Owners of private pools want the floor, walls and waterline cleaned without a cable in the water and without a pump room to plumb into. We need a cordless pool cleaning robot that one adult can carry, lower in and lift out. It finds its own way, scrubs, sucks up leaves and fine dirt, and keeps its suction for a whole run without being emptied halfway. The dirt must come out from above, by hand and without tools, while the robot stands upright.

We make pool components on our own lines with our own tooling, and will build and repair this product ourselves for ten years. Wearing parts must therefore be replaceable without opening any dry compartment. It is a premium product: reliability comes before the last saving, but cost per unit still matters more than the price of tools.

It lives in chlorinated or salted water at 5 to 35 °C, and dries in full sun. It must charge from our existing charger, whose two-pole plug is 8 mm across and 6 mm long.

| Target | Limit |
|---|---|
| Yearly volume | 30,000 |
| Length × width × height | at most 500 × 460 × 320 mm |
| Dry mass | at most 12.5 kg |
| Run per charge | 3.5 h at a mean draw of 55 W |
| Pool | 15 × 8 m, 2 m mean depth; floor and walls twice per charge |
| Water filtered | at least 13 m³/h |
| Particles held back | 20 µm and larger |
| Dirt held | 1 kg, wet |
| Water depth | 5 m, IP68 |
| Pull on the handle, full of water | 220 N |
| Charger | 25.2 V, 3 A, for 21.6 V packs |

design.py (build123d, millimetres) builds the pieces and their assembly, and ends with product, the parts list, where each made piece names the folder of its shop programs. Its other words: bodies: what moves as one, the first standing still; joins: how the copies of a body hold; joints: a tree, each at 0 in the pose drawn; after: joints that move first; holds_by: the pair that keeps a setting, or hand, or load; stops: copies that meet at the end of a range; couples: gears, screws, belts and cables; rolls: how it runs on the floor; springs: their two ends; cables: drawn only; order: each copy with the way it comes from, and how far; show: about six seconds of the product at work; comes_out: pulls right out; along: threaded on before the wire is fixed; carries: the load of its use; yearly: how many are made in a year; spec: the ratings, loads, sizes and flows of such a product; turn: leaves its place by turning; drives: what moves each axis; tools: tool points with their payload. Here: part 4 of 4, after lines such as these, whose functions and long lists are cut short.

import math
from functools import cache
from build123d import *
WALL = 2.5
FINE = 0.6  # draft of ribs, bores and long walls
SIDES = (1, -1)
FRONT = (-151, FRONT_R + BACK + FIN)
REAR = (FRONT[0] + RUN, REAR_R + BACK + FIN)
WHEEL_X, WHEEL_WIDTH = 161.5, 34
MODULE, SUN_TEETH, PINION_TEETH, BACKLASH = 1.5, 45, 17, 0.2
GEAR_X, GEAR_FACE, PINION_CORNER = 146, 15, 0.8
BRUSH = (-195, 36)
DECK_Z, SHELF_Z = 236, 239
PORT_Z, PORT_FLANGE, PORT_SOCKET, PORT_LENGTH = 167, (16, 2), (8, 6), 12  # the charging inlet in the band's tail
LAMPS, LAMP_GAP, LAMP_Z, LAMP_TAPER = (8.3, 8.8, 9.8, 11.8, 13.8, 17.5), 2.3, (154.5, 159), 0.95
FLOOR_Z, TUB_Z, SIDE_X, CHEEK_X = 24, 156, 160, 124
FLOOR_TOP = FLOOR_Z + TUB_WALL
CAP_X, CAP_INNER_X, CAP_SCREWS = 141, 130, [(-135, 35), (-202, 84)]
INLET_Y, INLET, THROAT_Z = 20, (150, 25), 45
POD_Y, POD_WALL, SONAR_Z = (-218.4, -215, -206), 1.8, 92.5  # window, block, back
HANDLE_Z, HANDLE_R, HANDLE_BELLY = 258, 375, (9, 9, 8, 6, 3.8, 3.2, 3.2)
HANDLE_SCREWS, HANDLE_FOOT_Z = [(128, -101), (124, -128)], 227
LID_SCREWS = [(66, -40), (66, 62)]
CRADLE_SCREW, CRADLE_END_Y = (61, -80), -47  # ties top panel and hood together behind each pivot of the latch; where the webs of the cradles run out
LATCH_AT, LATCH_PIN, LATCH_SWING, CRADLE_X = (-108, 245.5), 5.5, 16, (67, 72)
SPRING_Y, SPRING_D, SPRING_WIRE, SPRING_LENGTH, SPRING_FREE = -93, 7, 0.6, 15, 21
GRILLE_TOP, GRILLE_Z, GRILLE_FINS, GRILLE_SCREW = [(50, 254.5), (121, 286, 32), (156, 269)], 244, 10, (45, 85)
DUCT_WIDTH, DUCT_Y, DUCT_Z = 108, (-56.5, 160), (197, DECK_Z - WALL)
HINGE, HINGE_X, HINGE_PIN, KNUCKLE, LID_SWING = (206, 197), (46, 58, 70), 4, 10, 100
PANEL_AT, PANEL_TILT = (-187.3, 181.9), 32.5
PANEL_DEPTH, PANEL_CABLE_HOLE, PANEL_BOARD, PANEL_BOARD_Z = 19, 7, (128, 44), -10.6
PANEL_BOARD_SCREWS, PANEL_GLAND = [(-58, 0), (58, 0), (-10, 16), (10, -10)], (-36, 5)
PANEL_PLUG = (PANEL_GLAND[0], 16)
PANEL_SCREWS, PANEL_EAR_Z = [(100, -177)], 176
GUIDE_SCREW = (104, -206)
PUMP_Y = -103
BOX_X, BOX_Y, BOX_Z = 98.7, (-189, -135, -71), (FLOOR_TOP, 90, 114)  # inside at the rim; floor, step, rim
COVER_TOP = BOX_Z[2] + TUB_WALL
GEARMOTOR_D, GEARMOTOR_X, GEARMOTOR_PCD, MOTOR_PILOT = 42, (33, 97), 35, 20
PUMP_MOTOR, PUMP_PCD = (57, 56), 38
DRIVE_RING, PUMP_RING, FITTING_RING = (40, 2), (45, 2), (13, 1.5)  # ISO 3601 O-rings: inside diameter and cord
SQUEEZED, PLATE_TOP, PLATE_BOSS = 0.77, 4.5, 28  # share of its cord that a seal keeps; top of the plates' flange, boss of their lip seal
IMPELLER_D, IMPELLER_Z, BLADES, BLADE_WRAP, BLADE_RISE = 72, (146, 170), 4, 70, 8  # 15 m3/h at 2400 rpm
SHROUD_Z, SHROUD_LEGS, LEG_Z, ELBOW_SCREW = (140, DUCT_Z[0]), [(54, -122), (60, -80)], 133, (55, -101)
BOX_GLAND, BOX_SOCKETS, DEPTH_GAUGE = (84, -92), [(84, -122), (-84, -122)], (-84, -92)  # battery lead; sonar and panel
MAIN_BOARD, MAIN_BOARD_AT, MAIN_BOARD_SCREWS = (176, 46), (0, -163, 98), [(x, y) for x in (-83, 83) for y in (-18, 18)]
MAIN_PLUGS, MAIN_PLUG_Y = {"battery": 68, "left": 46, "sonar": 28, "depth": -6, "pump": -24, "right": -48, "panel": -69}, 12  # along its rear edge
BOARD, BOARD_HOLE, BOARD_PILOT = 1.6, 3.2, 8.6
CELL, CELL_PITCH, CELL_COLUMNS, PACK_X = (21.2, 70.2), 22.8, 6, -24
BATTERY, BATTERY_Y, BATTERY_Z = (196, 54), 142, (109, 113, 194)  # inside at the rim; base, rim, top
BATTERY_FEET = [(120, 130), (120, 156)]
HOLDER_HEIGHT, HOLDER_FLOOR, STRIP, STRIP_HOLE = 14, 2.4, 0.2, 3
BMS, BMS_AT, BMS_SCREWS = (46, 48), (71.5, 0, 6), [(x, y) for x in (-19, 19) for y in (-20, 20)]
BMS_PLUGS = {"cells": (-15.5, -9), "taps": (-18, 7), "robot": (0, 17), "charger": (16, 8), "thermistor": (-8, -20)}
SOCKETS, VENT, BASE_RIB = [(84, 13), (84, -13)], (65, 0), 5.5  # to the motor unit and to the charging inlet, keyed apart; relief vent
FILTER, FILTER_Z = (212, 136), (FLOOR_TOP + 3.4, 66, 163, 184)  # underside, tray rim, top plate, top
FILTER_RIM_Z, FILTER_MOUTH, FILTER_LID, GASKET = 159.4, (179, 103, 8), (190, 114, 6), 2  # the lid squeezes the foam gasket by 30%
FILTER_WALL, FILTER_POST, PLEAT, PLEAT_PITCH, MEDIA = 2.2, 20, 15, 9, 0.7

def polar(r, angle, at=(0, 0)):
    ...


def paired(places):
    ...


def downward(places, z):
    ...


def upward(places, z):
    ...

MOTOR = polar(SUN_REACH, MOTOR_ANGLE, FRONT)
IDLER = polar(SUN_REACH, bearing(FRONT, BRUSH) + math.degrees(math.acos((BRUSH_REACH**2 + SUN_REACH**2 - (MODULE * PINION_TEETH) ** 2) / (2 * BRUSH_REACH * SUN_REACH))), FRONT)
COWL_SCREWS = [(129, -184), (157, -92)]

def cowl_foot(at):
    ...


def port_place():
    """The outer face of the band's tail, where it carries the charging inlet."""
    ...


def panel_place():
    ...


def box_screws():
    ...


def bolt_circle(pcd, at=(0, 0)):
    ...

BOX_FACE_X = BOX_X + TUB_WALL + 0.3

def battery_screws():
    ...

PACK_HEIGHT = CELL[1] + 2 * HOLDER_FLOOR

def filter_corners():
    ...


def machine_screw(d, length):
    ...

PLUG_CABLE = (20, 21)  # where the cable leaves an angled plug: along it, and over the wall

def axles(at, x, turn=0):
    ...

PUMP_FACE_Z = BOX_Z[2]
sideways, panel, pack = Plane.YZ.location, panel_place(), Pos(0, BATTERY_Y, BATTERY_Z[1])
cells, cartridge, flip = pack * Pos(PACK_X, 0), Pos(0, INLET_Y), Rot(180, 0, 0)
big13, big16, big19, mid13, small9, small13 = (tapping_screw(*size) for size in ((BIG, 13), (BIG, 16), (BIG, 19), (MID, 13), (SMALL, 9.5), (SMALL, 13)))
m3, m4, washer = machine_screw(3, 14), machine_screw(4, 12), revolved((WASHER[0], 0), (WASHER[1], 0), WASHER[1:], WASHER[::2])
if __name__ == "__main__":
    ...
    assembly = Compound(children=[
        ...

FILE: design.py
        *[p * big19 for at in COWL_SCREWS for p in upward(paired([at]), cowl_foot(at) - 4.3)],  # Cowl screw
        *[p * big16 for p in upward(paired(HANDLE_SCREWS), HANDLE_FOOT_Z - 3)],  # Handle screw
        *[p * big19 for p in upward(paired(LID_SCREWS), DUCT_Z[1] - 2 * WALL)],  # Lid screw
        *[p * big16 for p in upward(paired([CRADLE_SCREW]), DECK_Z - WALL)],  # Cradle screw
        *[p * small9 for p in upward(paired([GRILLE_SCREW]), GRILLE_Z)],  # Grille screw
        *[p * mid13 for p in upward(paired(PANEL_SCREWS), PANEL_EAR_Z - WALL)],  # Panel screw
        *[p * small13 for p in upward(paired([GUIDE_SCREW]), LAMP_Z[0])],  # Guide screw
        *[panel * p * small9 for p in downward(PANEL_BOARD_SCREWS, PANEL_BOARD_Z + BOARD)],  # Panel board screw
        *[Pos(*MAIN_BOARD_AT) * p * small9 for p in downward(MAIN_BOARD_SCREWS, BOARD)],  # Main board screw
        *[pack * Pos(*BMS_AT) * p * small9 for p in downward(BMS_SCREWS, BOARD)],  # Pack board screw
        *[p * m3 for at in bolt_circle(GEARMOTOR_PCD, MOTOR) for p in axles(at, BOX_FACE_X + PLATE_TOP)],  # Gearmotor screw
        *[p * m4 for p in downward(bolt_circle(PUMP_PCD, (0, PUMP_Y)), COVER_TOP + PLATE_TOP)],  # Pump screw
        Pos(0, PUMP_Y, IMPELLER_Z[1]) * machine_screw(4, 8),  # Impeller screw-1
        *[p * mid13 for p in downward(box_screws(), COVER_TOP)],  # Box screw
        *[p * big16 for p in downward(paired(SHROUD_LEGS), LEG_Z + WALL)],  # Shroud screw
        *[p * mid13 for p in downward(paired([ELBOW_SCREW]), SHROUD_Z[1] + 2 * WALL)],  # Elbow screw
        *[pack * p * mid13 for p in downward(battery_screws(), 3.5)],  # Case screw
        *[p * big13 for p in downward(paired(BATTERY_FEET), BATTERY_Z[1])],  # Battery screw
        *[cartridge * p * mid13 for p in downward(filter_corners(), FILTER_RIM_Z + FILTER_WALL)],  # Filter screw
    ])


def made(folder, material, finish, **more):
    return {"folder": folder, "material": material, "finish": finish, **more}


def copies(name, count, first=1, step=1):
    return [f"{name}-{k}" for k in range(first, count + 1, step)]


def put(what, way, travel=40, **more):
    return {"put": [what] if isinstance(what, str) else what, "from": list(way), "travel": travel, **more}


def outward(name, count, travel=40):
    """Steps for copies that alternate between the left and the right side."""
    return [put(copies(name, count, k + 1, 2), (side, 0, 0), travel) for k, side in enumerate(SIDES)]


def self_sealing(d, pitch, length):
    thread = {"male": True, "d": d, "pitch": pitch, "from": [0, 0, 0], "to": [0, 0, -length]}
    return {"bought": f"self-sealing pan head screw M{d}x{length}, with O-ring and locking patch", **STAINLESS, "threads": [thread]}


def tapped(d, pitch, places, top, depth):
    return [{"male": False, "d": d, "pitch": pitch, "from": [*at, top], "to": [*at, top - depth]} for at in places]


NAVY, TURQUOISE, CHARCOAL, GREY, BLACK, WHITE = "#1f2937 plastic", "#5cbccb plastic", "#30343d plastic", "#4a4b4f plastic", "#141416 plastic", "#e8e6df plastic"
TREAD = "#4c4d51 rubber"
POM, EPDM = "acetal (POM)", "rubber EPDM"
STAINLESS = {"material": "stainless steel 316", "finish": "stainless steel"}
GEARMOTOR = "brushless DC gear motor 42 mm, 24 V 20 W, 36:1, with Hall sensors"
PUMP = "brushless motor 57 mm, 24 V 50 W, 3000 rpm, with Hall sensors"
M12 = [{"male": True, "d": 12, "pitch": 1.5, "from": [0, 0, 0], "to": [0, 0, -8]}]
UP, DOWN, ALONG_X = (0, 0, 1), (0, 0, -1), [1, 0, 0]
FACE = polar(1, 90 + PANEL_TILT)
OUT_OF_PANEL, INTO_PANEL = (0, *FACE), (0, -FACE[0], -FACE[1])
OUT_OF_PORT, INTO_PORT = (tuple(Plane(port_place()).z_dir * way) for way in SIDES)
NAMES = ("left", "right")
SCREWS = {
    "TAPPING 4.2x13": ("Cap screw", "Idler screw", "Foot screw", "Battery screw"),
    "TAPPING 4.2x16": ("Wheel screw", "Brush screw", "Band screw", "Bay screw", "Handle screw", "Shroud screw", "Cradle screw"),
    "TAPPING 4.2x19": ("Support screw", "Ballast screw", "Cowl screw", "Lid screw"),
    "TAPPING 3.5x13": ("Panel screw", "Box screw", "Elbow screw", "Case screw", "Filter screw"),
    "TAPPING 2.9x13": ("Guide screw",),
    "TAPPING 2.9x9.5": ("Grille screw", "Panel board screw", "Main board screw", "Pack board screw"),
}
LID_COPIES = ["Hood-1", "Top panel-1", "Grille-1", "Duct-1", "Bay cover-1", "Latch spring-1", *copies("Lid screw", 4)]
LID_COPIES += [copy for name in ("Lid float", "Hinge pin", "Grille screw", "Cradle screw") for copy in copies(name, 2)]


def on_panel(x, y, z):
    return tuple((panel_place() * Pos(x, y, z)).position)


def in_pack(x, y, z):
    return x, BATTERY_Y + y, BATTERY_Z[1] + z


def lead(d, *points, finish="black rubber"):
    """A cable on the frame through (place, direction) pairs."""
    return {"d": d, "finish": finish, "through": [["frame", list(at), list(way)] for at, way in points]}


def under_cover(at):
    """The inner end of a fitting in the motor cover."""
    return (*at, COVER_TOP - 8), DOWN


def spare(centre, r, start, end, rise):
    """A service loop: turns round a centre, from one angle to another, rising as it goes."""
    count, way = round(abs(end - start) / 90), math.copysign(1, end - start)
    angles = [start + (end - start) * k / count for k in range(count + 1)]
    return [((*polar(r, a, centre), centre[2] + rise * k / count), (*polar(way, a + 90), rise / r / math.radians(abs(end - start)))) for k, a in enumerate(angles)]


def main_plug(name):
    return (MAIN_PLUGS[name], MAIN_BOARD_AT[1] + MAIN_BOARD[1] / 2 - 2, MAIN_BOARD_AT[2] + BOARD + 2.5), AHEAD


def pack_plug(name, way=DOWN, dy=0):
    x, y = BMS_PLUGS[name]
    return in_pack(BMS_AT[0] + x, y + dy, BMS_AT[2] + BOARD + 3), way


def pack_lead(d, start, way, y, name, dy, finish):
    """From a strip, along the channel over the cells and down to the protection board."""
    over = PACK_HEIGHT + 1.5
    return lead(d, (in_pack(*start), way), (in_pack(start[0] + 8, y, over), LEFT), (in_pack(43, y, over), LEFT), (in_pack(51, y, over - 8), DOWN), (in_pack(51, y, 34), DOWN), pack_plug(name, dy=dy), finish=finish)


def tap_lead(k):
    """The sensing lead of a link strip; those of the lower strips rise between four cells."""
    x, y, over = PACK_X + CELL_PITCH * (k - 2), 2 * k + 3, PACK_HEIGHT + 1.5
    rise = [(in_pack(x, 0, PACK_HEIGHT - HOLDER_FLOOR), UP)] if k % 2 else [(in_pack(x, 0, HOLDER_FLOOR), UP), (in_pack(x, 0, PACK_HEIGHT - HOLDER_FLOOR), UP)]
    return lead(1, *rise, (in_pack(x + 9, y, over), LEFT), (in_pack(45, y, over), LEFT), (in_pack(51, y, over - 6), DOWN), pack_plug("taps", dy=2 * k - 4), finish="white plastic")


AHEAD, ASTERN, LEFT, RIGHT = (0, -1, 0), (0, 1, 0), (1, 0, 0), (-1, 0, 0)
END_STRIP_X, STRIP_TOP = CELL_PITCH * (CELL_COLUMNS - 1) / 2, PACK_HEIGHT - HOLDER_FLOOR + STRIP
ROOF = BATTERY_Z[2] - BATTERY_Z[1]
BATTERY_LEAD, CHARGE_LEAD = ((in_pack(x + PLUG_CABLE[0], y, ROOF + PLUG_CABLE[1]), LEFT) for x, y in SOCKETS)
SONAR_LEAD, PANEL_LEAD = (((x, y - PLUG_CABLE[0], COVER_TOP + PLUG_CABLE[1]), ASTERN) for x, y in BOX_SOCKETS)
LANE_Y = BOX_Y[2] - 7.3  # behind the gearmotors, where the longest leads hang in loops

product = {
    "name": "Cordless tracked pool cleaning robot",
    "yearly": 30000,
    "pieces": {
        "Chassis": made("chassis", "ASA", NAVY),
        "Band": made("band", "ASA", TURQUOISE),
        "Cowl": made("cowl", "ASA", NAVY),
        "Charge flap": made("charge_flap", EPDM, "#5cbccb rubber"),
        "Hood": made("hood", "ASA", CHARCOAL),
        "Top panel": made("top_panel", "ASA", CHARCOAL),
        "Latch": made("latch", "ASA", CHARCOAL),
        "Latch spring": made("latch_spring", "stainless steel 304", "stainless steel"),
        "Grille": made("grille", "ASA", CHARCOAL),
        "Duct": made("duct", "ABS", GREY),
        "Bay cover": made("bay_cover", "ABS", GREY),
        "Lid float": made("lid_float", "foam", "white foam"),
        "Handle": made("handle", "ASA", TURQUOISE),
        "Handle belly": made("handle_belly", "ASA", TURQUOISE),
        "Lens": made("lens", "PC", "#1b2430 plastic"),
        "Button": made("button", "TPU", "black rubber"),
        "Button seal": made("button_seal", "TPE", "black rubber"),
        "Panel housing": made("panel_housing", "PC", "clear"),
        "Panel board": made("panel_board", "FR4", "green"),
        "Light guide": made("light_guide", "PC", "#19f0f0 plastic"),
        "Sensor pod": made("sensor_pod", "ASA", BLACK),
        "Left track": made("left_track", EPDM, TREAD),
        "Right track": made("right_track", EPDM, TREAD),
        "Left side cover": made("left_cover", "ASA", "#3b3e46 plastic"),
        "Right side cover": made("right_cover", "ASA", "#3b3e46 plastic"),
        "Left cheek cap": made("left_cap", "ASA", NAVY),
        "Right cheek cap": made("right_cap", "ASA", NAVY),
        "Front wheel": made("front_wheel", POM, CHARCOAL),
        "Rear wheel": made("rear_wheel", POM, CHARCOAL),
        "Wheel bush": made("wheel_bush", "HDPE", WHITE),
        "Wheel disc": made("wheel_disc", "PP", CHARCOAL),
        "Axle bush": made("axle_bush", "HDPE", BLACK),
        "Shaft adapter": made("shaft_adapter", "sintered stainless steel", "stainless steel"),
        "Drive pinion": made("drive_pinion", POM, WHITE),
        "Idler": made("idler", POM, BLACK),
        "Brush pinion": made("brush_pinion", POM, BLACK),
        "Front core": made("front_core", "PP", NAVY),
        "Rear core": made("rear_core", "PP", NAVY),
        "Left brush": made("left_sleeve", EPDM, TREAD),
        "Right brush": made("right_sleeve", EPDM, TREAD),
        "Rear brush": made("rear_sleeve", EPDM, TREAD),
        "Front support": made("front_support", POM, NAVY),
        "Rear support": made("rear_support", POM, NAVY),
        "Skirt": made("skirt", EPDM, "black rubber"),
        "Drain flap": made("drain_flap", EPDM, "black rubber"),
        "Ballast plate": made("ballast", "stainless steel 316", "stainless steel"),
        "Float": made("float", "foam", "white foam"),
        "Motor box": made("motor_box", "PP-GF30", BLACK),
        "Motor cover": made("motor_cover", "PP-GF30", BLACK),
        "Motor box seal": made("box_seal", EPDM, "black rubber"),
        "Drive heat plate": made("drive_plate", "aluminium 6061-T6", "dark grey anodised aluminium"),
        "Pump heat plate": made("pump_plate", "aluminium 6061-T6", "dark grey anodised aluminium"),
        "Main board": made("main_board", "FR4", "green"),
        "Impeller": made("impeller", "PP-GF30", WHITE),
        "Shroud": made("shroud", "PP-GF30", BLACK),
        "Elbow": made("elbow", "ABS", GREY),
        "Battery base": made("battery_base", "PC-ABS V0", GREY),
        "Battery cover": made("battery_cover", "PC-ABS V0", GREY),
        "Battery seal": made("battery_seal", EPDM, "black rubber"),
        "Cell holder": made("cell_holder", "PC-ABS V0", BLACK),
        "Link strip": made("link_strip", "nickel silver", "nickel"),
        "End strip": made("end_strip", "nickel silver", "nickel"),
        "Protection board": made("protection_board", "FR4", "green"),
        "Filter bay": made("filter_bay", "ABS", GREY),
        "Filter tray": made("filter_tray", "ABS", GREY),
        "Filter frame": made("filter_frame", "ABS", GREY),
        "Screen frame": made("screen_frame", "ABS", GREY),
        "Filter rim": made("filter_rim", "ABS", GREY),
        "Filter gasket": made("filter_gasket", "foam", "black foam"),
        "Filter top": made("filter_top", "ABS", GREY),
        "Inlet valve": made("inlet_valve", EPDM, "#c9ced2 rubber"),
        "Filter seal": made("filter_seal", "foam", "black foam"),
        "Gearmotor": {"bought": GEARMOTOR, "material": "steel", "finish": "zinc steel", "grams": 443, "threads": tapped(3, 0.5, bolt_circle(GEARMOTOR_PCD), 0, 7)},
        "Gearmotor shaft": {"bought": GEARMOTOR, "material": "stainless steel 316", "finish": "stainless steel", "grams": 17},
        "Pump motor": {"bought": PUMP, "material": "steel", "finish": "blackened steel", "grams": 550, "threads": tapped(4, 0.7, bolt_circle(PUMP_PCD), 0, 7)},
        "Pump shaft": {"bought": PUMP, "material": "stainless steel 316", "finish": "stainless steel", "grams": 28, "threads": tapped(4, 0.7, [(0, 0)], IMPELLER_Z[1] - 3 - PUMP_FACE_Z, 10)},
        "Lip seal": {"bought": "double-lip shaft seal 8x22x7, FKM, stainless spring, greased", "material": "rubber FKM", "finish": "black rubber", "grams": 3},
        **{name: {"bought": f"ORING {d}x{ring}", "material": EPDM, "finish": "black rubber"} for name, (d, ring) in (("Drive O-ring", DRIVE_RING), ("Pump O-ring", PUMP_RING), ("Fitting O-ring", FITTING_RING))},
        "Gland": {"bought": "flanged cable gland M12x1.5, IP68, for cables of 3 to 6.5", "material": "PA6", "finish": "black plastic", "grams": 4, "threads": M12},
        "Signal socket": {"bought": "keyed 5-pole panel socket M12, IP68, 30 V 2 A", "material": "PA6", "finish": "black plastic", "grams": 8, "threads": M12},
        "Signal plug": {"bought": "keyed 5-pole angled plug, IP68, 30 V 2 A", "material": "PA6", "finish": "black plastic", "grams": 11},
        "Charge inlet": {"bought": "potted 2-pole charging inlet M12, IP68, 30 V 4 A, titanium contacts", "material": "PA6", "finish": "black plastic", "grams": 6, "threads": M12},
        "Relief vent": {"bought": "battery pressure relief vent M12x1.5, IP68, opens outward at 0.3 bar", "material": "PA6", "finish": "black plastic", "grams": 3, "threads": M12},
        "Locknut": {"bought": "gland locknut M12x1.5", "material": "PA6", "finish": "black plastic", "grams": 1, "threads": tapped(12, 1.5, [(0, 0)], 5, 5)},
        "Depth sensor": {"bought": "pressure and water temperature sensor 3.3 V, M12 bulkhead", "material": "stainless steel 316", "finish": "stainless steel", "grams": 14, "threads": M12},
        "Sonar transducer": {"bought": "potted piezo transducer 8 mm", "material": "ABS", "finish": "black plastic", "grams": 2},
        "Cell": {"bought": "lithium-ion cell 21700, 3.6 V 4.8 Ah", "material": "steel", "finish": "#3d8f6a plastic", "grams": 69},
        "Cell ring": {"bought": "self-adhesive fish paper insulating ring for 21700 cells, 0.4 thick", "material": "card", "finish": "#4f7a6a plastic"},
        "Thermistor": {"bought": "NTC thermistor 10k, epoxy bead", "material": "ABS", "finish": "black plastic"},
        "Socket": {"bought": "keyed 4-pole panel socket M12, IP68, 30 V 8 A", "material": "PA6", "finish": "black plastic", "grams": 9, "threads": M12},
        "Battery plug": {"bought": "keyed 4-pole angled plug, IP68, 30 V 8 A", "material": "PA6", "finish": "black plastic", "grams": 12},
        "Long media": {"bought": "pleated polyester filter media, 14 micron, 174 x 91 x 15", "material": "PET", "finish": "#f1f0dc plastic", "grams": 22},
        "Short media": {"bought": "pleated polyester filter media, 14 micron, 98 x 91 x 15", "material": "PET", "finish": "#f1f0dc plastic", "grams": 13},
        "Top media": {"bought": "pleated polyester filter media, 14 micron, 104 x 68 x 15", "material": "PET", "finish": "#f1f0dc plastic", "grams": 10},
        "Backwash screen": {"bought": "woven polyester filter mesh, 14 micron, 140 x 16", "material": "PET", "finish": "#f1f0dc plastic"},
        "Idler washer": {"bought": "large washer ISO 7093 5.3x15x1.2", **STAINLESS},
        "Hinge pin": {"bought": "half-length grooved pin ISO 8745 4x24", **STAINLESS},
        "Gearmotor screw": self_sealing(3, 0.5, 14),
        "Pump screw": self_sealing(4, 0.7, 12),
        "Impeller screw": self_sealing(4, 0.7, 8),
        **{name: {"bought": size, **STAINLESS} for size, names in SCREWS.items() for name in names},
    },
    "bodies": {
        "frame": ["Chassis-1"],
        **{f"{side} drive": [f"Gearmotor shaft-{k}", f"Shaft adapter-{k}", f"Drive pinion-{k}"] for k, side in enumerate(NAMES, 1)},
        **{f"{side} wheel": [f"Front wheel-{k}"] for k, side in enumerate(NAMES, 1)},
        **{f"{side} idler": [f"Idler-{k}"] for k, side in enumerate(NAMES, 1)},
        **{f"{side} brush": [f"Front core-{k}", f"{side.title()} brush-1", f"Brush pinion-{k}", f"Brush screw-{k}"] for k, side in enumerate(NAMES, 1)},
        **{f"{side} rear wheel": [f"Rear wheel-{k}", f"Rear core-{k}", f"Rear brush-{k}", f"Brush screw-{k + 2}"] for k, side in enumerate(NAMES, 1)},
        "impeller": ["Pump shaft-1", "Impeller-1", "Impeller screw-1"],
        "lid": LID_COPIES,
        "latch": ["Latch-1"],
        "filter": ["Filter tray-1", "Filter frame-1", "Filter rim-1", "Filter top-1", "Filter gasket-1", "Inlet valve-1", "Filter seal-1", *copies("Backwash screen", 2), *copies("Screen frame", 2), *copies("Long media", 2), *copies("Short media", 2), *copies("Top media", 2), *copies("Filter screw", 4)],
    },
    "joins": [
        *[[f"Rear brush-{k}", f"Rear core-{k}", "press"] for k in (1, 2)],
        *[[f"{side.title()} brush-1", f"Front core-{k}", "press"] for k, side in enumerate(NAMES, 1)],
        *[[f"{side.title()} side cover-1", "Chassis-1", "snap"] for side in NAMES],
        *[[copy, "Chassis-1", "snap"] for copy in (*copies("Skirt", 2), *copies("Drain flap", 2))],  # rubber mushrooms, pulled through
        *[[copy, "Filter bay-1", "snap"] for copy in copies("Drain flap", 4, 3)],  # rubber mushrooms, pulled through
        *[[copy, "Hood-1", "press"] for copy in copies("Hinge pin", 2)],
        ["Charge flap-1", "Band-1", "snap"],  # a rubber mushroom, pulled through
        ["Handle belly-1", "Handle-1", "weld"],
        *[[f"Lip seal-{k}", f"Drive heat plate-{k}", "press"] for k in (1, 2)],
        ["Lip seal-3", "Pump heat plate-1", "press"],
        ["Lens-1", "Panel housing-1", "weld"],  # the panel is changed as one sealed unit
        ["Button seal-1", "Lens-1", "overmould"],
        ["Button-1", "Button seal-1", "snap"],
        ["Sonar transducer-1", "Sensor pod-1", "glue"],
        ["Thermistor-1", "Cell-12", "glue"],
        *[[f"{plug}-{k}", f"{socket}-{k}", "press"] for plug, socket in (("Battery plug", "Socket"), ("Signal plug", "Signal socket")) for k in (1, 2)],  # their coupling rings screw on, over O-rings
        *[[f"Cell ring-{k}", f"Cell-{k}", "glue"] for k in range(1, 13)],
        *[[copy, holder, "press"] for copy in copies("Cell", 12) for holder in copies("Cell holder", 2)],
        # The strips are spot-welded to the poles, so the cells need no sprung contacts
        *[[f"Link strip-{k}", copy, "weld"] for k in range(1, CELL_COLUMNS) for copy in copies("Cell", 2 * k + 2, 2 * k - 1)],
        *[[strip, copy, "weld"] for strip, first in (("End strip-1", 11), ("End strip-2", 1)) for copy in copies("Cell", first + 1, first)],
        ["Filter frame-1", "Filter tray-1", "snap"],
        ["Filter top-1", "Filter rim-1", "snap"],
        ["Filter gasket-1", "Filter rim-1", "glue"],
        *[join for k in (1, 2) for join in ([f"Screen frame-{k}", f"Backwash screen-{k}", "overmould"], [f"Screen frame-{k}", "Filter tray-1", "weld"])],
        ["Inlet valve-1", "Filter frame-1", "snap"],
        ["Filter seal-1", "Filter tray-1", "glue"],
        *[[copy, part, "glue"] for copy in (*copies("Long media", 2), *copies("Short media", 2)) for part in ("Filter frame-1", "Filter rim-1")],
        *[[copy, "Filter top-1", "glue"] for copy in copies("Top media", 2)],
    ],
    "joints": [
        *[
            {"name": f"{name} {part}", "type": "hinge", "on": "frame", "moves": f"{name} {part}", "at": [side * x, *at], "axis": ALONG_X}
            for name, side in zip(NAMES, SIDES)
            for part, x, at in (("drive", GEARMOTOR_X[1], MOTOR), ("wheel", WHEEL_X, FRONT), ("idler", GEAR_X, IDLER), ("brush", CAP_X, BRUSH), ("rear wheel", SIDE_X, REAR))
        ],
        {"name": "impeller", "type": "hinge", "on": "frame", "moves": "impeller", "at": [0, PUMP_Y, PUMP_FACE_Z], "axis": UP},
        {"name": "lid", "type": "hinge", "on": "frame", "moves": "lid", "at": [0, *HINGE], "axis": RIGHT, "range": [0, LID_SWING], "after": {"latch": LATCH_SWING}, "holds_by": "hand"},
        {"name": "latch", "type": "hinge", "on": "lid", "moves": "latch", "at": [0, *LATCH_AT], "axis": RIGHT, "range": [0, LATCH_SWING]},
        {"name": "filter", "type": "slide", "on": "frame", "moves": "filter", "at": [0, INLET_Y, FLOOR_TOP], "axis": UP, "range": [0, 200], "after": {"latch": LATCH_SWING, "lid": LID_SWING}, "comes_out": True, "holds_by": "hand"},
    ],
    "stops": [
        {"joint": "lid", "at": 0, "between": ["Bay cover-1", "Filter bay-1"]},
        {"joint": "lid", "at": LID_SWING, "between": ["Hood-1", "Band-1"]},
        {"joint": "latch", "at": 0, "between": ["Latch-1", "Top panel-1"]},
        {"joint": "latch", "at": LATCH_SWING, "between": ["Latch-1", "Hood-1"]},
        {"joint": "filter", "at": 0, "between": ["Filter seal-1", "Chassis-1"]},
    ],
    "couples": [
        couple
        for k, side in enumerate(NAMES, 1)
        for couple in (
            {"follows": f"{side} wheel", "drive": f"{side} drive", "ratio": -PINION_TEETH / SUN_TEETH, "between": [f"Front wheel-{k}", f"Drive pinion-{k}"]},
            {"follows": f"{side} idler", "drive": f"{side} wheel", "ratio": -SUN_TEETH / PINION_TEETH, "between": [f"Idler-{k}", f"Front wheel-{k}"]},
            {"follows": f"{side} brush", "drive": f"{side} idler", "ratio": -1, "between": [f"Brush pinion-{k}", f"Idler-{k}"]},
            {"follows": f"{side} rear wheel", "drive": f"{side} wheel", "between": [f"Rear wheel-{k}", f"Front wheel-{k}"], "belt": f"{side.title()} track-1"},
        )
    ],
    "springs": [{"copy": "Latch spring-1", "from": ["lid", [0, SPRING_Y, DECK_Z]], "to": ["latch", [0, SPRING_Y, DECK_Z + SPRING_LENGTH]]}],
    # Rails: PACK, 21.6 V (18 to 25.2) and 6 A, from the 6S2P cells through the protection board (10 A fuse) and the main board's 8 A fuse; the first charge wakes the pack.
    # 5 V, 1 A, from the main board's step-down converter, which the button starts and the controller holds on or lets go; switched off, the main board draws under 0.1 mA.
    # AUX, that 5 V through a switch, for the Hall sensors and the panel; 3.3 V, 0.5 A, from a regulator on each of these two boards.
    # Left and right gear motor (1.2 A, 2.4 A peak) and pump motor (2.4 A, 3 A peak): one three-phase bridge each on the main board, one 8-core lead each for phases and Hall sensors.
    # Depth sensor: I2C, 4 cores. Sonar transducer: pulser and amplifier on the main board, 2 cores. Panel: AUX, serial link and the key line, 5 cores; the button pulls it low and cuts all three bridges off.
    # Battery lead: PACK, return, data through an optocoupler, and a charging signal that keeps the motors off. Charging inlet: 25.2 V, 3 A, 2 cores, behind a diode. Cell taps and thermistor go to the protection board.
    # Battery, inlet, sonar and panel are plugged in outside the sealed cases. The panel's lead has a spare loop in the nose, so that the top can be laid beside the robot,
    # and each lead from a cover to a board has a loop, so that it is plugged with that cover off.
    "cables": [
        lead(5, BATTERY_LEAD, ((136, 134, 203), (0.4, -1, -0.5)), ((147, 80, 181.5), AHEAD), ((146, -56, 182), AHEAD), ((116, -90, 177), (-1, -0.2, -0.4)), ((*BOX_GLAND, COVER_TOP + 23), DOWN), under_cover(BOX_GLAND),
             ((87, LANE_Y, 72), DOWN), ((70, LANE_Y, 54), RIGHT), ((53, LANE_Y, 72), UP), ((60, -104, 99), (0.3, -1, 0.1)), main_plug("battery")),
        lead(4, (tuple((port_place() * Pos(0, 0, -PORT_LENGTH)).position), INTO_PORT), ((4.1, 179.1, 166), (1, -1, 0)), ((14, 175, 166), LEFT), ((96, 176, 172), LEFT), ((126, 152, 177), (0.4, -1, 0.1)), ((130, 128, 192), (-0.1, -0.5, 1)), ((119, 127, 211), (-1, 0.2, 0.6)), (CHARGE_LEAD[0], RIGHT)),
        lead(3, ((0, POD_Y[0] + POD_WALL + 12, SONAR_Z), ASTERN), ((10, -195, 93), LEFT), ((100, -196, 94), LEFT), ((119.3, -186, 110), (0, 0.3, 1)), ((108, -174, 134), (-1, 0.4, 0.4)), SONAR_LEAD),
        lead(2, under_cover(BOX_SOCKETS[0]), *spare((80, -113, 94), 12, 180, -90, -9), ((44, -126, 91), (-1, 0, 0.3)), main_plug("sonar")),
        lead(4, (on_panel(*PANEL_GLAND, 2 - PANEL_DEPTH), INTO_PANEL), (on_panel(*PANEL_GLAND, -PANEL_DEPTH - 23), INTO_PANEL), ((-20, -158, 131), LEFT), ((40, -159, 131), LEFT), ((57, -176, 131), AHEAD), ((40, -193, 131), RIGHT), ((-60, -190, 131), RIGHT), ((-84, -164, 137), (0, 1, 0.1)), PANEL_LEAD),
        lead(3, under_cover(BOX_SOCKETS[1]), *spare((-77, -110, 95), 13, 180, -360, -10), ((-65, -129, 95), (-0.2, -1, 0.9)), main_plug("panel")),
        lead(1.2, (on_panel(*PANEL_GLAND, 2 - PANEL_DEPTH), OUT_OF_PANEL), (on_panel(*PANEL_GLAND, PANEL_BOARD_Z + BOARD - 1), OUT_OF_PANEL), (on_panel(PANEL_PLUG[0], PANEL_PLUG[1] - 2, PANEL_BOARD_Z + BOARD + 2), (0, FACE[1], -FACE[0]))),
        lead(2, under_cover(DEPTH_GAUGE), ((-90, LANE_Y, 84), DOWN), ((-82, LANE_Y, 74), LEFT), ((-74, LANE_Y, 84), UP), ((-64, -98, 109), (0.3, -1, 0)), ((-40, -129, 109), (1, -0.3, 0)), ((-14, -134, 106), (1, -0.3, -0.2)), main_plug("depth")),
        *[lead(4, ((side * (GEARMOTOR_X[0] + 7), MOTOR[0], MOTOR[1] + GEARMOTOR_D / 2), UP), ((side * 44, -118, 99), (0, -1, 0.5)), main_plug(name)) for name, side in zip(NAMES, SIDES)],
        lead(4, ((-PUMP_MOTOR[0] / 2, PUMP_Y, 106), RIGHT), ((-52, -92, 102), (-1, 0.8, -0.6)), ((-63, LANE_Y, 76), DOWN), ((-49, LANE_Y, 60), LEFT), ((-35, LANE_Y, 76), UP), ((-35, -102, 96), (0, -1, 0.1)), ((-29, -126, 100), (0.3, -1, 0.1)), main_plug("pump")),
        pack_lead(2, (PACK_X + END_STRIP_X, -4, STRIP_TOP), (1, 0, 0.6), -4, "cells", 2, "red plastic"),
        pack_lead(2, (PACK_X - END_STRIP_X, -10, STRIP_TOP), (1, 0, 0.4), -10, "cells", -2, "black plastic"),
        *[tap_lead(k) for k in range(CELL_COLUMNS - 1)],
        lead(1, (in_pack(PACK_X + END_STRIP_X + CELL[0] / 2 + 2.4, -CELL_PITCH / 2, 38), LEFT), (in_pack(60, -18, 26), (0.4, -0.2, -1)), pack_plug("thermistor")),
        *[lead(4, pack_plug(name, UP), *spare(in_pack(76, 0, 31), 17, start, start + 450, 20), (in_pack(*at, ROOF - 8), UP)) for name, at, start in zip(("robot", "charger"), SOCKETS, (225, 105))],
    ],
    "rolls": {"along": AHEAD, "wheels": [[f"{side} rear wheel", f"Rear brush-{k}"] for k, side in enumerate(NAMES, 1)], "driven_by": "left rear wheel"},
    "carries": [{"on": ["Filter tray-1"], "newtons": 10}],
    "drives": [
        *[{"joint": f"{side} drive", "by": [f"Gearmotor-{k}", f"Gearmotor shaft-{k}"], "rated": 1.3, "peak": 2.6, "speed": 450} for k, side in enumerate(NAMES, 1)],
        {"joint": "impeller", "by": ["Pump motor-1", "Pump shaft-1"], "rated": 0.15, "peak": 0.2, "speed": 14400},
    ],
    "tools": [{"on": "Filter tray-1", "at": [0, INLET_Y, FILTER_Z[1]], "payload_kg": 1}],
    "order": [
        {"group": "pump plate", "steps": [{"put": ["Pump heat plate-1"]}, put("Lip seal-3", UP), put("Pump O-ring-1", DOWN)]},
        *[{"group": f"{name} plate", "steps": [{"put": [f"Drive heat plate-{k}"]}, put(f"Lip seal-{k}", (side, 0, 0)), put(f"Drive O-ring-{k}", (-side, 0, 0))]} for k, (name, side) in enumerate(zip(NAMES, SIDES), 1)],
        {"group": "pump cover", "steps": [
            {"put": ["Motor cover-1"]},
            put(["Pump motor-1", "Pump shaft-1"], DOWN, 80), put("@pump plate", UP, 70), put(copies("Pump screw", 4), UP, 60),
            put(copies("Fitting O-ring", 4), UP), put(["Gland-1", *copies("Signal socket", 2), "Depth sensor-1"], UP), put(copies("Locknut", 4), DOWN),
        ]},
        {"group": "motor unit", "steps": [
            {"put": ["Motor box-1"]},
            *[{"put": [f"Gearmotor-{k}", f"Gearmotor shaft-{k}"], "path": [[-side * 26, 0, 0], [0, 0, 110]]} for k, side in enumerate(SIDES, 1)],
            put("@left plate", LEFT), put("@right plate", RIGHT), *outward("Gearmotor screw", 8),
            put("Main board-1", UP), put(copies("Main board screw", 4), UP), put("Motor box seal-1", UP),
            put("@pump cover", UP, 90), put(copies("Box screw", len(box_screws())), UP),
            put("Impeller-1", UP), put("Impeller screw-1", UP),
        ]},
        *[{"group": f"cell {k}", "steps": [{"put": [f"Cell-{k}"]}, put(f"Cell ring-{k}", UP if (k - 1) // 2 % 2 else DOWN)]} for k in range(1, 13)],
        {"group": "cell pack", "steps": [
            {"put": ["Cell holder-1"]},
            *[put(f"@cell {k}", UP, 80) for k in range(1, 13)], put("Cell holder-2", UP),
            put(copies("Link strip", 5, 1, 2), DOWN), put([*copies("Link strip", 4, 2, 2), *copies("End strip", 2)], UP), put("Thermistor-1", LEFT),
        ]},
        {"group": "battery top", "steps": [{"put": ["Battery cover-1"]}, put(copies("Fitting O-ring", 8, 6), UP), put([*copies("Socket", 2), "Relief vent-1"], UP), put(copies("Locknut", 8, 6), DOWN, 100)]},
        {"group": "battery", "steps": [
            {"put": ["Battery base-1"]},
            put("@cell pack", UP), put("Protection board-1", UP), put(copies("Pack board screw", 4), UP, 90), put("Battery seal-1", UP, 90),
            put("@battery top", UP, 100), put(copies("Case screw", len(battery_screws())), UP, 100),
        ]},
        *[{"group": f"screen {k}", "steps": [{"put": [f"Backwash screen-{k}"]}, put(f"Screen frame-{k}", (0, side, 0))]} for k, side in enumerate(SIDES, 1)],
        {"group": "deck", "steps": [{"put": ["Filter frame-1"]}, put("Inlet valve-1", DOWN, 70)]},
        {"group": "filter", "steps": [
            {"put": ["Filter tray-1"]},
            put("Filter seal-1", DOWN), put("@screen 1", UP), put("@screen 2", UP), put("@deck", UP), put([*copies("Long media", 2), *copies("Short media", 2)], UP, 110),
            put("Filter rim-1", UP), put(copies("Filter screw", 4), UP), put("Filter gasket-1", UP), put("Filter top-1", UP), put(copies("Top media", 2), UP),
        ]},
        {"group": "front brushes", "steps": [{"put": ["Front support-1"]}, *outward("Front core", 2), put("Left brush-1", LEFT, 130), put("Right brush-1", RIGHT, 130)]},
        {"group": "rear brushes", "steps": [{"put": ["Rear support-1"]}, *outward("Rear core", 2), *outward("Rear brush", 2, 160)]},
        {"group": "sensor", "steps": [{"put": ["Sensor pod-1"]}, put("Sonar transducer-1", ASTERN)]},
        {"group": "window", "steps": [{"put": ["Lens-1"]}, put("Button seal-1", OUT_OF_PANEL), put("Button-1", OUT_OF_PANEL)]},
        {"group": "control panel", "steps": [
            {"put": ["Panel housing-1"]},
            put("Fitting O-ring-5", INTO_PANEL), put("Gland-2", INTO_PANEL), put("Locknut-5", OUT_OF_PANEL), put("Panel board-1", OUT_OF_PANEL), put(copies("Panel board screw", 4), OUT_OF_PANEL), put("@window", OUT_OF_PANEL),
        ]},
        {"group": "handle", "steps": [{"put": ["Handle-1"]}, put("Handle belly-1", DOWN)]},
        {"group": "bay", "steps": [{"put": ["Filter bay-1"]}, put(copies("Drain flap", 4, 3), ASTERN)]},
        {"group": "bay lid", "steps": [{"put": ["Bay cover-1"]}, put(copies("Lid float", 2), UP)]},
        {"group": "front", "steps": [
            {"put": ["Cowl-1"]},
            put("@control panel", INTO_PANEL, 80), put(copies("Panel screw", 2), DOWN), put("@handle", UP), put(copies("Handle screw", 4), DOWN, 80),
        ]},
        {"group": "top", "steps": [
            {"put": ["Band-1"]},
            put("Charge inlet-1", OUT_OF_PORT), put("Locknut-9", INTO_PORT), put("Charge flap-1", OUT_OF_PORT),
            put("Light guide-1", ASTERN, 60), put(copies("Guide screw", 2), DOWN, 70), put("@front", UP, 70), put(copies("Cowl screw", 4), DOWN, 90),
        ]},
        {"group": "lid", "steps": [
            {"put": ["Hood-1"]},
            put("Grille-1", DOWN, 100), put(copies("Grille screw", 2), DOWN, 70), put("Latch spring-1", UP), put("Latch-1", UP, 50), put("Top panel-1", UP, 60), put(copies("Cradle screw", 2), DOWN, 70),
            put("Duct-1", DOWN, 70), put("@bay lid", DOWN, 70), put(copies("Lid screw", 4), DOWN, 70),
        ]},
        {"put": ["Chassis-1"]},
        put(copies("Skirt", 2), DOWN), put(copies("Drain flap", 2), ASTERN, 110),
        put(copies("Ballast plate", 2), UP, 140), put(copies("Ballast plate", 4, 3), UP, 140), put(copies("Ballast screw", 4), UP, 140), put(copies("Float", 2), UP, 90),
        put("@sensor", AHEAD),
        put("@front brushes", DOWN, 80), put("@rear brushes", DOWN, 100), put(copies("Support screw", 2), UP, 100),
        put("@motor unit", UP, 150), put(copies("Foot screw", 4), DOWN), put("@bay", UP, 190), put(copies("Bay screw", 4), DOWN),
        put("Shroud-1", (0, *polar(1, 90 + FINE)), 90), put(copies("Shroud screw", 4), UP, 90), put("Elbow-1", UP), put(copies("Elbow screw", 2), UP, 60),
        put("@battery", UP, 70), put(copies("Battery screw", 4), UP, 100), put("Battery plug-1", UP), put(copies("Signal plug", 2), UP, 120),
        put("@top", UP, 150), put(copies("Band screw", 6), UP, 120), put("Battery plug-2", UP, 80), put("@filter", UP, 250),
        # The lid goes on tail high, with the latch's hooks first
        {"put": ["@lid"], "turn": {"at": [0, LATCH_AT[0], SHELF_Z - 8], "axis": LEFT, "angle": 14}, "path": [[0, -0.7, 0.2], [0, 0, 110]]},
        *[{"put": [f"Hinge pin-{k}"], "path": [[-side * 28, 0, 0], [0, 30, 0]]} for k, side in enumerate(SIDES, 1)],
        put("Left cheek cap-1", LEFT, 90), put("Right cheek cap-1", RIGHT, 90), *outward("Cap screw", 4, 70), *outward("Shaft adapter", 2, 100), *outward("Axle bush", 6, 70),
        *outward("Brush pinion", 2, 90), *outward("Idler", 2, 60), *outward("Idler washer", 2, 60), *outward("Idler screw", 2, 70),
        *outward("Drive pinion", 2, 90), *outward("Rear wheel", 2, 70), *outward("Brush screw", 4, 110),
        *outward("Wheel bush", 2, 60), *outward("Front wheel", 2, 60), *outward("Wheel disc", 2, 60), *outward("Wheel screw", 2, 80),
        put("Left track-1", LEFT, 50), put("Right track-1", RIGHT, 50), put("Left side cover-1", LEFT, 60), put("Right side cover-1", RIGHT, 60),
    ],

    "show": [
        {"light": True, "seconds": 0.4},
        {"move": {"left drive": -720, "right drive": -720, "impeller": -2160}, "seconds": 2.5, "steady": True},
        {"move": {"latch": LATCH_SWING}, "seconds": 0.4},
        {"move": {"lid": LID_SWING}, "seconds": 1.2},
        {"move": {"filter": 160}, "seconds": 1.2},
    ],
    "spec": {
        "size": [411.5, 449.4, 283.1], "grams": 11000, "volts": 21.6, "watts": 55, "ip": 68, "run_hours": 3.5,
        "loads": [{"on": "Handle-1", "newtons": 220, "way": [0, -0.75, 0.66], "at": [0, -182, HANDLE_Z]}],  # lifted out, full of water
        "flows": [{"of": "water", "bar": 0.03, "in": [0, INLET_Y, FLOOR_TOP + 3], "out": [0, PUMP_Y + 220, GRILLE_Z + 20]}],
    },
}
